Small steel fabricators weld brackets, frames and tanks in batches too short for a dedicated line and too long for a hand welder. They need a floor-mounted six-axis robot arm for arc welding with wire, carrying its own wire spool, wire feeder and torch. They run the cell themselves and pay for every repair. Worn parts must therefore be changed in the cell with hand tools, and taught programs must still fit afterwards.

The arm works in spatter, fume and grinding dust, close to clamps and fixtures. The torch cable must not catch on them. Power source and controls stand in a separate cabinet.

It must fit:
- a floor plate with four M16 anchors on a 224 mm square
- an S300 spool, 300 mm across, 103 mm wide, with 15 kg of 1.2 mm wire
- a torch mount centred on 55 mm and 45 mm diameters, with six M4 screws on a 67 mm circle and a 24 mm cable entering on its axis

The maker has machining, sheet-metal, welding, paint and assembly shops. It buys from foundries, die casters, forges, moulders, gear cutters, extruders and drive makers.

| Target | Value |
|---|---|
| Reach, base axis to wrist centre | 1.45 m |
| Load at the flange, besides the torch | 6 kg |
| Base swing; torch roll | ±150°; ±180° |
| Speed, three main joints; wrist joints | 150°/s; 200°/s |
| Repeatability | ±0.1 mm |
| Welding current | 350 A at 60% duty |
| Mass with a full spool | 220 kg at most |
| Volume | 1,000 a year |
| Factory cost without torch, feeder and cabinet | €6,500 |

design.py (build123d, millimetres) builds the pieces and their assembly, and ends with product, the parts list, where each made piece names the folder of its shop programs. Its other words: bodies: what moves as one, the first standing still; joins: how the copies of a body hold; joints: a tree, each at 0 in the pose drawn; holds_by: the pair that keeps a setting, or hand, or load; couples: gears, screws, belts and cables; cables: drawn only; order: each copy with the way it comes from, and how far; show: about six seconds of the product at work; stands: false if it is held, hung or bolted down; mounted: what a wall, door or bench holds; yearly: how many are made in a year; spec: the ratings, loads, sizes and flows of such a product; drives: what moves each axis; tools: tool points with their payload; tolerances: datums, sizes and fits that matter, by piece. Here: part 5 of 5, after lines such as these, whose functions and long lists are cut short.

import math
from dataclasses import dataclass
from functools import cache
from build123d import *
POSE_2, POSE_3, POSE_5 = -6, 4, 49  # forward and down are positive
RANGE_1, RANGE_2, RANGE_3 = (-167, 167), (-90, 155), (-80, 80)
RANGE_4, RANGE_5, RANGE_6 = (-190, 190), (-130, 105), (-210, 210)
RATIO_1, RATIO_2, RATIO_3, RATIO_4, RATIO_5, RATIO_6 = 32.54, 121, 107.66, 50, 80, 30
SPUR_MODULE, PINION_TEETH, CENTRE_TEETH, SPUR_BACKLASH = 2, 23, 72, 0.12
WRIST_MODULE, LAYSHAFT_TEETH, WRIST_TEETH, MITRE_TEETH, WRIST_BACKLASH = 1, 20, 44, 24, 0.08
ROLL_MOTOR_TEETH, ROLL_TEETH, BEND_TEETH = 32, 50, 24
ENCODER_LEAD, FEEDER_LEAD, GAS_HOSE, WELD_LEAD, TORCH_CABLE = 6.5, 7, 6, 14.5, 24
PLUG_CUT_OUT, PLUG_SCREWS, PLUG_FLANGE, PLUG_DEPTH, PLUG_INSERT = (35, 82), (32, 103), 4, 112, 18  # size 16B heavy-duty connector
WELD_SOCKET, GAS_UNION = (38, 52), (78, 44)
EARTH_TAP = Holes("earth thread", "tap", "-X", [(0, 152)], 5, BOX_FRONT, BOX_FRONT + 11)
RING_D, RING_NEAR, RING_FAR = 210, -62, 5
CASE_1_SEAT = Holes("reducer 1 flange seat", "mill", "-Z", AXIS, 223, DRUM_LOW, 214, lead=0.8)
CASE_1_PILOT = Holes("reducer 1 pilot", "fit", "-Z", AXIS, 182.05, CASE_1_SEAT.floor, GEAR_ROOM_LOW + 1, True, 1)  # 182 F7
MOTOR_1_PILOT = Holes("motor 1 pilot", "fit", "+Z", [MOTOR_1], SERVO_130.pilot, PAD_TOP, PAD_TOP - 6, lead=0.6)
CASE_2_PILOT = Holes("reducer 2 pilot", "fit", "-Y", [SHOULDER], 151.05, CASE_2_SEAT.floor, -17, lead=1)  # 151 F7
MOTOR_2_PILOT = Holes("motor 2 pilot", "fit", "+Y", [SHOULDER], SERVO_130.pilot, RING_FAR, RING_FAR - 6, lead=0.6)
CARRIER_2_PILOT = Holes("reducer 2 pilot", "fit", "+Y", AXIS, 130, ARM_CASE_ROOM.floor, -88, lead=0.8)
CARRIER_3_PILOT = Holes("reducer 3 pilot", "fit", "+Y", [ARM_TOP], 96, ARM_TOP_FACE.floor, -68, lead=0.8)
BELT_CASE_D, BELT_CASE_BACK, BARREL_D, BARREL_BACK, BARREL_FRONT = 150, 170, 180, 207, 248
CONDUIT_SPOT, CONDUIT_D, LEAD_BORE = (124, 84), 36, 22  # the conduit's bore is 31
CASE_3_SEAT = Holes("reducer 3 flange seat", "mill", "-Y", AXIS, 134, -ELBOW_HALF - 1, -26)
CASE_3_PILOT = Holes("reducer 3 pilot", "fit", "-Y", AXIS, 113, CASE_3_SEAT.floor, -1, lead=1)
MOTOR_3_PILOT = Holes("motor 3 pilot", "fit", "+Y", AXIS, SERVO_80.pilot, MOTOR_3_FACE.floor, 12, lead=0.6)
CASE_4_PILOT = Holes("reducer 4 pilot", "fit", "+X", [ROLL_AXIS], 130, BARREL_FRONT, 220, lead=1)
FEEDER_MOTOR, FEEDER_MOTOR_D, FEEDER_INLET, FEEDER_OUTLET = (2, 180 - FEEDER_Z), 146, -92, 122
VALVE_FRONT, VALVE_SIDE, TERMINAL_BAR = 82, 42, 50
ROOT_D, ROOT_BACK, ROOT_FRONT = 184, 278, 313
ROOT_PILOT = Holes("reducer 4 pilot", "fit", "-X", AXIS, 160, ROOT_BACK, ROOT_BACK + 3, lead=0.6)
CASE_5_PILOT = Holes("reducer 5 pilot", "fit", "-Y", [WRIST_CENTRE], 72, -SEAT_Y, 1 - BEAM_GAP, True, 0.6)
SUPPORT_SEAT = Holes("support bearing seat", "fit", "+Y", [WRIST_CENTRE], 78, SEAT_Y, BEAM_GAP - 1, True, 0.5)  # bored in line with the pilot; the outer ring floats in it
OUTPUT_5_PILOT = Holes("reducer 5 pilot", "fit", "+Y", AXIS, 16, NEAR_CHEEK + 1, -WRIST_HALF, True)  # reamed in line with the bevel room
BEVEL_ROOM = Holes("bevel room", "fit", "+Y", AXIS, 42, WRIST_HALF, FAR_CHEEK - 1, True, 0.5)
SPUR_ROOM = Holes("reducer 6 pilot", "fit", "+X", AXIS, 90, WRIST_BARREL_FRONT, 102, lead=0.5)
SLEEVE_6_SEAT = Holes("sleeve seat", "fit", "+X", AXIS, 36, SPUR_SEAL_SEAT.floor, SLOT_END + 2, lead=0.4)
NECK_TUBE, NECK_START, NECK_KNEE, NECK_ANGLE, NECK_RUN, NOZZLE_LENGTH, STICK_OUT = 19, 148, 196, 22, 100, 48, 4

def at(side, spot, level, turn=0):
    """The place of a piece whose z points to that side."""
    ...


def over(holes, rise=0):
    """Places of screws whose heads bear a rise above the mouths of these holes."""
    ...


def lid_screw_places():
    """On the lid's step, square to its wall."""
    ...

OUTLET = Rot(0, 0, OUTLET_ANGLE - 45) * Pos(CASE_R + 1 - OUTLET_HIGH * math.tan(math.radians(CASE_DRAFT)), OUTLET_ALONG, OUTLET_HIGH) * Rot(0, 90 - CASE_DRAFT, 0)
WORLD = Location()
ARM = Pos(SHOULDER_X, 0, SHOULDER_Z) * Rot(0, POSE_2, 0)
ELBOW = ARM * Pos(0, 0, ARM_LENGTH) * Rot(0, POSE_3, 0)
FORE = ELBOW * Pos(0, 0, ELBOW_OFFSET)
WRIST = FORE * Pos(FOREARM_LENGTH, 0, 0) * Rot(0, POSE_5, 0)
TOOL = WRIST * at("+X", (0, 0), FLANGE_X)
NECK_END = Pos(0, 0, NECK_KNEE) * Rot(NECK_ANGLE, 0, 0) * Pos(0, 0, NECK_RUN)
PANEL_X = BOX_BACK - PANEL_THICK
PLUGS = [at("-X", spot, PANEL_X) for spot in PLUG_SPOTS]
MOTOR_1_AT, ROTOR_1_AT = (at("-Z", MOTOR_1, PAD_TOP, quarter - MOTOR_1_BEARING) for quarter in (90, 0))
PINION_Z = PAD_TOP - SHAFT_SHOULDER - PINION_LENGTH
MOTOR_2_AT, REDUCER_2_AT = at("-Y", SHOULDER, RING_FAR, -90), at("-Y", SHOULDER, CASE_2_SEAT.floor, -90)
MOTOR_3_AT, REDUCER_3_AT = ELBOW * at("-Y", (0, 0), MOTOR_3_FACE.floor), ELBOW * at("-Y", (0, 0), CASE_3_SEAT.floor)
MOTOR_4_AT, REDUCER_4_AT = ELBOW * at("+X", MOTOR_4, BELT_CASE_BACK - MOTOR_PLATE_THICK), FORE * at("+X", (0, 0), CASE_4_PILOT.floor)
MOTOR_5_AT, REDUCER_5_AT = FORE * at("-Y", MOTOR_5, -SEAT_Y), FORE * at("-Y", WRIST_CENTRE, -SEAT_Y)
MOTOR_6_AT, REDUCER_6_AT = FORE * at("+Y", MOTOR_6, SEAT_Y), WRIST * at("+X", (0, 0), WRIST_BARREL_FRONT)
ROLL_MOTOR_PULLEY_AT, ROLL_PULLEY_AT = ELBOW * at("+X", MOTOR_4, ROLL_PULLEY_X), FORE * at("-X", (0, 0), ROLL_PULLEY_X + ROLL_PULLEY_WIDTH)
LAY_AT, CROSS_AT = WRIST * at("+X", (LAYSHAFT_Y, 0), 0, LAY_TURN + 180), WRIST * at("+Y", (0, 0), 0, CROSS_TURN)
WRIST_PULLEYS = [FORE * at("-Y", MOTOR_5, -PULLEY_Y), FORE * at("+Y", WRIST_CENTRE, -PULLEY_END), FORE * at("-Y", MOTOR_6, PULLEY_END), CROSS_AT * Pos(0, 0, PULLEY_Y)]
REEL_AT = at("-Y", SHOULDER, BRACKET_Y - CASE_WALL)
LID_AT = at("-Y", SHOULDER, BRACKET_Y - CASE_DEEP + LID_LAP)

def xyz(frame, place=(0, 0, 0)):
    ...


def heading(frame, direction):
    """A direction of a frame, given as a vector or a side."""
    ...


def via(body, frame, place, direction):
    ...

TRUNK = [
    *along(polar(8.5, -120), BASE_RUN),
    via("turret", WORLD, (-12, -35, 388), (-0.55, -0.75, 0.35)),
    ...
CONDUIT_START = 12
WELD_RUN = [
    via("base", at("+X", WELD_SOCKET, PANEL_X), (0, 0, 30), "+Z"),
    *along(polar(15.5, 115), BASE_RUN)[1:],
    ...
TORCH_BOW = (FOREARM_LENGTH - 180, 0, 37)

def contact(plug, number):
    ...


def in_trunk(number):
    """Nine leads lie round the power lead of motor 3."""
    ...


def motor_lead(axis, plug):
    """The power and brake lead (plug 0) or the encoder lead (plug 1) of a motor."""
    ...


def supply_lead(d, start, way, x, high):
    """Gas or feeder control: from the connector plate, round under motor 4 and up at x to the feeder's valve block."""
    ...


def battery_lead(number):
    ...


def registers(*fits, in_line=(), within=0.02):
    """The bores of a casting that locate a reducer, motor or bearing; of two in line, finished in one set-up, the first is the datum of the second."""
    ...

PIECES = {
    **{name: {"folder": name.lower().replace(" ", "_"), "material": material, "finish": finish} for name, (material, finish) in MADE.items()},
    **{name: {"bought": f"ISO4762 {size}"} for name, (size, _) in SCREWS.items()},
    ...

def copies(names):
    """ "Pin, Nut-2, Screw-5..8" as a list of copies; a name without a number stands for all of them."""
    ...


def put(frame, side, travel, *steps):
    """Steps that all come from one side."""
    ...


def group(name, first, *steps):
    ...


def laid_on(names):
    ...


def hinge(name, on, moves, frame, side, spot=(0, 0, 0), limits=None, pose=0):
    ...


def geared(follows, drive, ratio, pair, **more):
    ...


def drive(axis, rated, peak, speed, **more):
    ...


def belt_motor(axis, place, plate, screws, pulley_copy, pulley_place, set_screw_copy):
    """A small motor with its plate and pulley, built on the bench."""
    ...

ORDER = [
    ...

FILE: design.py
    *put(WORLD, "+Y", 220, "@motor 2", "Large motor screw-5..8"),
    *put(WORLD, "+X", 30, "Grease nipple-2"),
    *put(WORLD, "+Y", 30, "Drain seal-3", "Drain screw-3"),
    group("lower arm", "Lower arm", *put(WORLD, "+Y", 40, "Carrier 2 dowel", "Carrier 3 dowel", "Arm O-ring", "Stop pin-4", "Stop buffer-4")),
    *put(WORLD, "-Y", 180, "Shaft end screw with thread lock-2", "@lower arm", "Carrier 2 washer", "Carrier 2 screw", "Drain seal-1..2", "Drain screw-1..2", "Axis 3 zero screw", "Cable saddle-2", "Saddle screw-3..4"),

    group("reducer 3", "Reducer 3 case, Reducer 3 carrier, Reducer 3 input gear", *put(WORLD, "+Y", 50, "Reducer 3 O-ring")),
    group("motor 3", "Motor 3 stator, Motor 3 rotor", *put(WORLD, "-Y", 50, "Motor 3 O-ring")),
    group(
        "elbow", "Elbow housing",
        *put(ELBOW, "-Y", 120, "@reducer 3", "Case 3 screw", "Stop pin-3", "Stop buffer-3", "Conduit grommet", "Axis 4 zero plate", "Axis 4 zero plate screw"),
        *put(ELBOW, "+Y", 180, "@motor 3", "Motor 3 screw", "Lead grommet"),
        *put(ELBOW, "-Y", 120, "Shaft end screw with thread lock-3"),
        *put(ELBOW, "-X", 30, "Grease nipple-3"),
    ),
    *put(ELBOW, "+Y", 120, "@elbow"),
    *put(ELBOW, "-Y", 150, "Carrier 3 washer", "Carrier 3 screw"),

    group("reducer 4", "Reducer 4 case, Reducer 4 flexspline, Reducer 4 wave generator", *put(FORE, "-X", 40, "Roll pulley"), *put(ROLL_PULLEY_AT, "-X", 60, "Roll pulley set screw")),
    group("forearm", "Forearm", *put(FORE, "-X", 150, "Axis 4 sleeve", "@reducer 4", "Collar", "Collar screw")),
    *put(FORE, "+X", 120, "@forearm"),
    belt_motor(4, MOTOR_4_AT, "Roll motor plate", "Small motor screw-1..4", "Roll motor pulley", ROLL_MOTOR_PULLEY_AT, "Pulley set screw-5"),
    *put(FORE, "-X", 320, "Case 4 screw", "Axis 4 belt", "@motor 4"),  # the belt hangs on the roll pulley; the motor's pulley enters it and is pulled down with a spring balance
    *put(FORE, "-X", 280, "Roll plate screw", "Rear plate", "Rear plate screw"),

    group("layshaft", "Layshaft", *put(WRIST, "-X", 110, "Layshaft bearing inner ring-2, Layshaft bearing outer ring-2", "Bearing spacer", "Layshaft bearing inner ring-1, Layshaft bearing outer ring-1"), *put(LAY_AT, "+X", 20, "Mitre key-1")),
    group("reducer 5", "Reducer 5 case, Reducer 5 flexspline, Reducer 5 wave generator", *put(FORE, "-Y", 30, "Wrist pulley-2"), *put(WRIST_PULLEYS[1], "-X", 60, "Pulley set screw-2")),
    group("reducer 6", "Reducer 6 case, Reducer 6 flexspline, Reducer 6 wave generator", *put(WRIST, "-X", 30, "Wrist gear")),
    group("cross shaft", "Cross shaft", *put(CROSS_AT, "+X", 20, "Mitre key-2"), *put(WRIST, "-Y", 30, "Mitre gear-2"), *put(CROSS_AT, "-X", 20, "Mitre set screw-2")),
    group(
        "trunnion", "Trunnion",
        *put(WRIST, "-Y", 60, "Support bearing inner ring, Support bearing outer ring", "Cross bearing inner ring-1, Cross bearing outer ring-1", "@cross shaft"),
        *put(WRIST, "+Y", 40, "Cross bearing inner ring-2, Cross bearing outer ring-2"),
        *put(CROSS_AT, "+X", 40, "Pulley key"),
        *put(WRIST, "+Y", 40, "Wrist pulley-4"),
        *put(WRIST_PULLEYS[3], "-X", 40, "Pulley set screw-4"),
    ),
    group("wrist", "Wrist housing", *put(WRIST, "+X", 70, "Axis 6 sleeve", "Spur room seal")),
    *put(WRIST, "+X", 160, "@wrist"),
    *put(FORE, "-Y", 70, "@reducer 5", "Case 5 screw", "Axis 5 zero screw"),
    *put(WRIST, "+Y", 160, "Output 5 screw", "Bevel room seal"),
    *put(WRIST, "+X", 130, "@layshaft"),
    *put(WRIST, "+Z", 70, "Spacer set screw"),
    {"put": ["Mitre gear-1"], "path": [[-11 * v for v in heading(WRIST, "+X")], [0, 90, 0]]},
    *put(LAY_AT, "-X", 70, "Mitre set screw-1"),
    *put(WRIST, "+Y", 80, "@trunnion", "Trunnion screw"),
    *put(WRIST, "+X", 70, "@reducer 6", "Wrist ring", "Wrist ring screw", "Tool flange", "Flange screw"),
    *put(WRIST, "-Y", 30, "Grease plug-1"),
    *put(WRIST, "+Z", 50, "Grease plug-2"),
    belt_motor(5, MOTOR_5_AT, "Wrist motor plate-1", "Small motor screw-5..8", "Wrist pulley-1", WRIST_PULLEYS[0], "Pulley set screw-1"),
    belt_motor(6, MOTOR_6_AT, "Wrist motor plate-2", "Small motor screw-9..12", "Wrist pulley-3", WRIST_PULLEYS[2], "Pulley set screw-3"),
    *put(FORE, "-Y", 150, "@motor 5"),
    *put(FORE, "+Y", 150, "@motor 6"),
    *put(FORE, "+Z", 110, "Lead gasket", "Lead cover", "Wrist lead grommet", "Lead cover screw"),
    laid_on("Axis 5 belt"),
    laid_on("Axis 6 belt"),
    *put(FORE, "-Y", 60, "Wrist plate screw-1..3", "Cover gasket-1", "Right cover", "Cover screw-1..8"),
    *put(FORE, "+Y", 60, "Wrist plate screw-4..6", "Cover gasket-2", "Left cover", "Cover screw-9..16"),

    group(
        "connector plate", "Connector plate",
        *put(WORLD, "-X", 180, "Motor connector", "Encoder connector", "Connector screw", "Welding socket", "Gas union"),
        *put(WORLD, "+X", 50, "Socket nut", "Union nut-1"),
    ),
    group("battery", "Battery cover", *put(WORLD, "-X", 20, "Standoff"), *put(WORLD, "+X", 20, "Battery board", "Board screw")),
    *put(WORLD, "-X", 200, "Earth lug", "Earth screw", "Box gasket", "Connector box", "Connector box screw", "Plate gasket", "@connector plate", "Connector plate screw", "Battery gasket", "@battery", "Battery cover screw"),

    *put(WORLD, "-Y", 140, "Reel bracket"),
    *put(WORLD, "+Z", 60, "Reel bracket screw", "Cable saddle-1", "Saddle screw-1..2"),
    group("reel lid", "Reel lid", *put(LID_AT * OUTLET, "+Z", 40, "Wire outlet"), *put(LID_AT * OUTLET, "-Z", 30, "Union nut-2")),
    group("reel case", "Reel case", *[step for k, place in enumerate(lid_screw_places()) for step in put(LID_AT * place, "-Z", 10, f"Case insert-{k + 1}")]),
    *put(WORLD, "-Y", 160, "@reel case", "Case spacer", "Reel spindle", "Spindle screw", "Drag washer", "Wire reel", "Reel cap", "Drag spring", "Shaft end washer-2", "Reel cap screw", "@reel lid"),
    *[step for k, place in enumerate(lid_screw_places()) for step in put(LID_AT * place, "+Z", 20, f"Lid screw-{k + 1}")],
    *put(ELBOW, "-X", 150, "Feeder bracket"),
    *put(ELBOW, "+Z", 240, "Feeder bracket screw"),
    *put(ELBOW, "-X", 150, "Feeder insulator"),
    group("feeder", "Wire feeder", *put(ELBOW, "+Z", 30, "Feeder knob"), *put(ELBOW, "+X", 30, "Feeder outlet")),
    *put(ELBOW, "+Z", 240, "@feeder", "Insulating bush", "Feeder screw"),
    *put(WRIST, "+X", 200, "Torch insulator, Torch mount", "Torch screw", "Torch neck"),
    *put(WRIST, "+Z", 60, "Neck set screw"),
    *put(TOOL * NECK_END, "+Z", 70, "Contact tip", "Gas nozzle"),
]

product = {
    "name": "Six-axis hollow-wrist welding robot arm",
    "yearly": 1000,
    "pieces": PIECES,
    "bodies": {
        "base": ["Base-1"],
        "turret": copies(
            "Turret, Reducer 1 case, Reducer 1 O-ring, Turret ring, Turret ring O-ring, Sump seal, Sump screw, Turret seal, Case 1 washer, Case 1 screw, Centre bearing outer ring, Sleeve seal, Drain seal-3, Drain screw-3, Motor 1 stator, "
            "Large motor O-ring-1..2, Large motor screw, Grease nipple-1..2, Motor 2 stator, Reducer 2 case, Reducer 2 O-ring, Case 2 screw, Stop buffer-2, Stop pin-2, "
            "Reel bracket, Reel bracket screw, Cable saddle-1, Saddle screw-1..2, Reel case, Reel spindle, Spindle screw, Drag washer, Reel cap, Reel cap screw, Reel lid, Lid screw, "
            "Drag spring, Shaft end washer-2, Case spacer, Case insert, Wire outlet, Union nut-2"),
        "centre gear": copies("Reducer 1 centre gear, Centre bearing inner ring"),
        "rotor 1": copies("Motor 1 rotor, Axis 1 pinion, Shaft end washer-1, Shaft end screw with thread lock-1"),
        "rotor 2": copies("Motor 2 rotor, Reducer 2 input gear, Shaft end screw with thread lock-2"),
        "reel": copies("Wire reel"),
        "lower arm": copies(
            "Lower arm, Reducer 2 carrier, Reducer 3 carrier, Carrier 2 dowel, Carrier 2 washer, Carrier 2 screw, Carrier 3 dowel, Carrier 3 washer, Carrier 3 screw, "
            "Stop buffer-4, Stop pin-4, Arm O-ring, Drain seal-1..2, Drain screw-1..2, Axis 3 zero screw, Cable saddle-2, Saddle screw-3..4"),

        "elbow": copies(
            "Elbow housing, Reducer 3 case, Reducer 3 O-ring, Case 3 screw, Motor 3 stator, Motor 3 O-ring, Motor 3 screw, Stop buffer-3, Stop pin-3, Grease nipple-3, "
            "Axis 4 zero plate, Axis 4 zero plate screw, Reducer 4 case, Case 4 screw, Motor 4 stator, Roll motor plate, Small motor screw-1..4, Roll plate screw, Axis 4 belt, Rear plate, "
            "Rear plate screw, Feeder bracket, Feeder bracket screw, Feeder insulator, Wire feeder, Feeder knob, Feeder outlet, Insulating bush, Feeder screw, Conduit grommet, Lead grommet"),
        "rotor 3": copies("Motor 3 rotor, Reducer 3 input gear, Shaft end screw with thread lock-3"),
        "wave generator 4": copies("Reducer 4 wave generator, Roll pulley, Roll pulley set screw"),
        "rotor 4": copies("Motor 4 rotor, Roll motor pulley, Pulley set screw-5"),
        "forearm": copies(
            "Forearm, Reducer 4 flexspline, Collar, Collar screw, Axis 4 sleeve, Motor 5 stator, Motor 6 stator, Small motor screw-5..12, Wrist motor plate, Wrist plate screw, "
            "Axis 5 belt, Axis 6 belt, Cover gasket, Right cover, Left cover, Cover screw, Reducer 5 case, Case 5 screw, Axis 5 zero screw, Support bearing outer ring, "
            "Lead gasket, Lead cover, Wrist lead grommet, Lead cover screw"),
        "wave generator 5": copies("Reducer 5 wave generator, Wrist pulley-2, Pulley set screw-2"),
        "rotor 5": copies("Motor 5 rotor, Wrist pulley-1, Pulley set screw-1"),
        "rotor 6": copies("Motor 6 rotor, Wrist pulley-3, Pulley set screw-3"),
        "wrist": copies(
            "Wrist housing, Reducer 5 flexspline, Output 5 screw, Bevel room seal, Trunnion, Trunnion screw, Support bearing inner ring, Cross bearing outer ring, "
            "Layshaft bearing outer ring, Bearing spacer, Spacer set screw, Reducer 6 case, Wrist ring, Wrist ring screw, Axis 6 sleeve, Spur room seal, Grease plug"),
        "cross shaft": copies("Cross shaft, Cross bearing inner ring, Mitre gear-2, Mitre key-2, Mitre set screw-2, Wrist pulley-4, Pulley key, Pulley set screw-4"),
        "layshaft": copies("Layshaft, Layshaft bearing inner ring, Mitre gear-1, Mitre key-1, Mitre set screw-1"),
        "wave generator 6": copies("Reducer 6 wave generator, Wrist gear"),
        "flange": copies("Tool flange, Reducer 6 flexspline, Flange screw, Torch insulator, Torch mount, Torch screw, Torch neck, Neck set screw, Contact tip, Gas nozzle"),
    },
    "joins": [[*copies(pair), "press"] for pair in (
        "Axis 1 sleeve, Base", "Axis 4 sleeve, Forearm", "Support bearing inner ring, Trunnion", "Wrist gear, Reducer 6 wave generator",
        "Turret seal, Turret ring", "Sleeve seal, Turret", "Bevel room seal, Wrist housing", "Spur room seal, Wrist housing",  # their rubber is sold 0.3 over size, and drawn at size
        "Centre bearing inner ring, Reducer 1 centre gear",  # the gear's journal is sold k5, and drawn at size
        *[f"Standoff-{k}, Battery cover" for k in (1, 2, 3, 4)],  # self-clinched
        *[f"Clinch nut-{k}, Sole cover" for k in (1, 2)],  # self-clinched
        "Axis 6 sleeve, Wrist housing", "Stop pin-1, Base", "Stop pin-2, Turret", "Stop pin-3, Elbow housing", "Stop pin-4, Lower arm",
        *[f"Stop buffer-{k}, Stop pin-{k}" for k in (1, 2, 3, 4)], "Carrier 2 dowel, Lower arm", "Carrier 3 dowel, Lower arm",
        "Zero plate dowel-1, Base", "Zero plate dowel-2, Base",  # m6 in H7, drawn at size
        *[f"Case insert-{k}, Reel case" for k in (1, 2, 3)],
        *[f"{name}-{k}, {seat}" for k in (1, 2) for name, seat in (
            ("Cross bearing inner ring", "Cross shaft"), ("Cross bearing outer ring", "Trunnion"), ("Layshaft bearing inner ring", "Layshaft"))],
    )] + [[grommet, "Lead cover-1", "snap"] for grommet in copies("Wrist lead grommet")],
    # Ranges are the controller's limits: axes 1 to 3 meet their buffers 2 to 5 degrees beyond, axes 4 to 6 have no buffer
    "joints": [
        hinge("axis 1", "base", "turret", WORLD, "+Z", (0, 0, CASE_1_SEAT.floor), RANGE_1),
        hinge("axis 2", "turret", "lower arm", ARM, "+Y", (0, RING_NEAR, 0), RANGE_2, POSE_2),
        hinge("axis 3", "lower arm", "elbow", ELBOW, "+Y", (0, CASE_3_SEAT.floor, 0), RANGE_3, POSE_3),
        hinge("axis 4", "elbow", "forearm", FORE, "+X", (BARREL_FRONT, 0, 0), RANGE_4),
        hinge("axis 5", "forearm", "wrist", WRIST, "+Y", (0, 0, 0), RANGE_5, POSE_5),
        hinge("axis 6", "wrist", "flange", REDUCER_6_AT, "+Z", (0, 0, 8), RANGE_6),
        hinge("centre gear", "turret", "centre gear", WORLD, "+Z", (0, 0, PINION_Z)),
        hinge("rotor 1", "turret", "rotor 1", ROTOR_1_AT, "-Z"),
        hinge("rotor 2", "turret", "rotor 2", MOTOR_2_AT, "-Z"),
        hinge("rotor 3", "elbow", "rotor 3", MOTOR_3_AT, "-Z"),
        hinge("wave generator 4", "elbow", "wave generator 4", REDUCER_4_AT, "+Z"),
        hinge("rotor 4", "elbow", "rotor 4", MOTOR_4_AT, "+Z"),
        hinge("wave generator 5", "forearm", "wave generator 5", REDUCER_5_AT, "-Z"),
        hinge("rotor 5", "forearm", "rotor 5", MOTOR_5_AT, "-Z"),
        hinge("wave generator 6", "wrist", "wave generator 6", REDUCER_6_AT, "+Z"),
        hinge("layshaft", "wrist", "layshaft", LAY_AT, "+Z", (0, 0, 60)),
        hinge("cross shaft", "wrist", "cross shaft", CROSS_AT, "+Z", (0, 0, 60)),
        hinge("rotor 6", "forearm", "rotor 6", MOTOR_6_AT, "+Z"),
        hinge("reel", "turret", "reel", REEL_AT, "+Z", (0, 0, 70)) | {"holds_by": ["Drag washer-1", "Wire reel-1"]},  # the feeder turns it by pulling the wire
    ],
    "couples": [
        geared("centre gear", "axis 1", -RATIO_1, "Reducer 1 centre gear, Reducer 1 carrier", unit=True),
        geared("rotor 1", "centre gear", -CENTRE_TEETH / PINION_TEETH, "Axis 1 pinion, Reducer 1 centre gear"),
        geared("rotor 2", "axis 2", RATIO_2, "Reducer 2 input gear, Reducer 2 carrier", unit=True),
        geared("rotor 3", "axis 3", -RATIO_3, "Reducer 3 input gear, Reducer 3 carrier", unit=True),
        geared("wave generator 4", "axis 4", -RATIO_4, "Reducer 4 wave generator, Reducer 4 flexspline", unit=True),
        geared("rotor 4", "wave generator 4", ROLL_TEETH / ROLL_MOTOR_TEETH, "Roll motor pulley, Roll pulley", belt="Axis 4 belt-1"),
        geared("wave generator 5", "axis 5", -RATIO_5, "Reducer 5 wave generator, Reducer 5 flexspline", unit=True),
        geared("rotor 5", "wave generator 5", 1, "Wrist pulley-1, Wrist pulley-2", belt="Axis 5 belt-1"),
        geared("wave generator 6", "axis 6", -RATIO_6, "Reducer 6 wave generator, Reducer 6 flexspline", unit=True),
        geared("layshaft", "wave generator 6", -WRIST_TEETH / LAYSHAFT_TEETH, "Layshaft, Wrist gear"),
        geared("cross shaft", "layshaft", -1, "Mitre gear-2, Mitre gear-1"),
        geared("rotor 6", "cross shaft", 1, "Wrist pulley-3, Wrist pulley-4", belt="Axis 6 belt-1"),  # motor 6 also makes up each degree that axis 5 turns
    ],
    "drives": [
        drive(1, 390, 1150, 169), drive(2, 600, 1500, 169), drive(3, 245, 612, 169),
        drive(4, 65, 190, 300), drive(5, 34, 74, 220), drive(6, 25, 50, 427, **{"with": "axis 5"}),
    ],
    "tools": [{"on": "Tool flange-1", "at": xyz(TOOL), "payload_kg": 6}],
    # A padlocked switch in the cabinet cuts the supplies of servos, brakes, feeder and power source, and leaves the encoders theirs
    # Rails, all from the cabinet, whose two-channel stop circuit cuts the servo link, the brake and feeder supplies and the welding contactor:
    #   servo link 310 V DC; six drivers give 220 V three-phase through the motor connector
    #   24 V DC 4 A for the six brakes, each on its driver's brake output, through twelve 10 A poles of the motor connector
    #   24 V DC 5 A for the feeder's speed controller and the gas valve's output, through six 10 A poles: motor, tachometer, valve
    #   5 V DC 1 A and one RS-485 pair for each encoder, through the encoder connector
    #   3.6 V 1 mA from the battery board's lithium cell, which keeps the turn counts
    #   welding current 350 A at 60% duty from the power source, through the welding socket and 70 mm2 to the feeder's terminal bar
    #   protective earth, 2.5 mm2 from the motor connector to its own screw on the base, and a core in each motor lead
    # Shielding gas: 6 x 4 hose from the union to the feeder's valve, and on to the torch cable's adapter
    # Motors 1 and 2 (drivers 1, 2; 8 and 11 A, 24 and 33 A peak): the six 40 A poles; screened 4 x 2.5 + 2 x 0.5 mm2
    # Motor 3 (driver 3; 5.5 A, 16.5 A peak): two 10 A poles a phase; screened 4 x 1 + 2 x 0.25 mm2
    # Motors 4 to 6 (drivers 4 to 6; 2.6 and 1.5 A, 7.8 and 4.5 A peak): nine 10 A poles; screened 4 x 0.5 + 2 x 0.25 mm2, ETFE cores of 1.4 and 1.1
    # Encoders 1 to 6: three pairs of 0.14 mm2 in one screen (supply, data, battery). Feeder: 2 x 0.75 + 4 x 0.25 mm2
    # The 1.2 mm wire and its loose hose, which the user plugs in between the reel case's coupling and the feeder's inlet, are left off
    "cables": [
        *[motor_lead(axis, plug) for axis in range(1, 7) for plug in (0, 1)],
        *[battery_lead(number) for number in range(6)],
        {"d": WELD_LEAD, "finish": "black rubber", "through": WELD_RUN},
        supply_lead(GAS_HOSE, via("base", at("+X", GAS_UNION, PANEL_X), (0, 0, 14), "+Z"), in_trunk(9), 111, -20),
        supply_lead(FEEDER_LEAD, contact(0, 7), in_trunk(8), 104, -28),
        {"d": GAS_HOSE, "finish": "black rubber", "through": [via("elbow", FORE, (62, VALVE_SIDE, 0), "+Y"), via("elbow", FORE, (87, 67, 0), "+X"), via("elbow", FORE, (112, 42, 0), "-Y"), via("elbow", FORE, (112, 15, 0), "-Y")]},
        {"d": 3, "finish": "green plastic", "through": [via("base", over(EARTH_TAP)[0], (-16, 0, 2.4), "-X"), via("base", PLUGS[0], (0, -35, -PLUG_INSERT), "+Z")]},
        {"d": CONDUIT_D, "finish": "black rubber", "through": TRUNK[CONDUIT_START:]},
        # The torch cable is as long as the straight wrist needs and lies free between the sleeves of axes 4 and 6: it bows out between the beams as axis 5 bends
        {"d": TORCH_CABLE, "finish": "black rubber", "through": [
            via("elbow", FORE, (FEEDER_OUTLET, 0, 0), "+X"), via("forearm", FORE, (ROOT_FRONT, 0, 0), "+X"), via("forearm", FORE, TORCH_BOW, "+X"),
            via("wrist", WRIST, (SLEEVE_6_SEAT.floor, 0, 0), "+X"), via("flange", TOOL, (0, 0, 20), "+Z")]},
    ],
    "order": ORDER,
    "show": [
        {"move": {"axis 1": -30, "axis 2": 38, "axis 3": 8, "axis 4": 35, "axis 5": -15, "axis 6": -40}, "seconds": 1.5},
        {"move": {"axis 1": 0, "axis 2": 28, "axis 3": 24, "axis 4": 0, "axis 5": -30, "axis 6": 0, "reel": 20}, "seconds": 1.2, "steady": True},
        {"move": {"axis 1": 30, "axis 2": 38, "axis 3": 8, "axis 4": -35, "axis 5": -15, "axis 6": 40, "reel": 40}, "seconds": 1.2, "steady": True},
        {"move": {"axis 1": 55, "axis 2": 15, "axis 3": -20, "axis 4": 90, "axis 5": 20, "axis 6": 180}, "seconds": 1.3},
        {"move": {f"axis {n}": 0 for n in range(1, 7)}, "seconds": 1.3},
    ],
    "tolerances": {
        "Turret": registers(CASE_1_PILOT, CASE_2_PILOT, MOTOR_1_PILOT, MOTOR_2_PILOT),
        "Lower arm": registers(CARRIER_2_PILOT, CARRIER_3_PILOT),
        "Elbow housing": registers(CASE_3_PILOT, MOTOR_3_PILOT, CASE_4_PILOT),
        "Forearm": registers(ROOT_PILOT, in_line=(CASE_5_PILOT, SUPPORT_SEAT), within=0.05),
        "Wrist housing": registers(SPUR_ROOM, in_line=(OUTPUT_5_PILOT, BEVEL_ROOM)),
        "together": [["Axis 1 zero plate", "Base"]],
    },
    "stands": False,
    "mounted": ["Base-1"],  # by four M16 anchors, which belong to the floor
    # 170 kg for the arm, and an estimated 25 kg for reel, case, feeder and torch
    "spec": {
        "grams": 195000,
        "loads": [{"on": "Feeder bracket-1", "newtons": 150}, {"on": "Reel spindle-1", "newtons": 200}],
        "flows": [{"of": "argon shielding gas", "bar": 0.2, "in": xyz(TOOL, (0, 0, 24)), "out": xyz(TOOL * NECK_END, (6, 0, NOZZLE_LENGTH - 3)), "bore": 2}],  # the torch's share of the way; hoses and valve come before it
    },
}
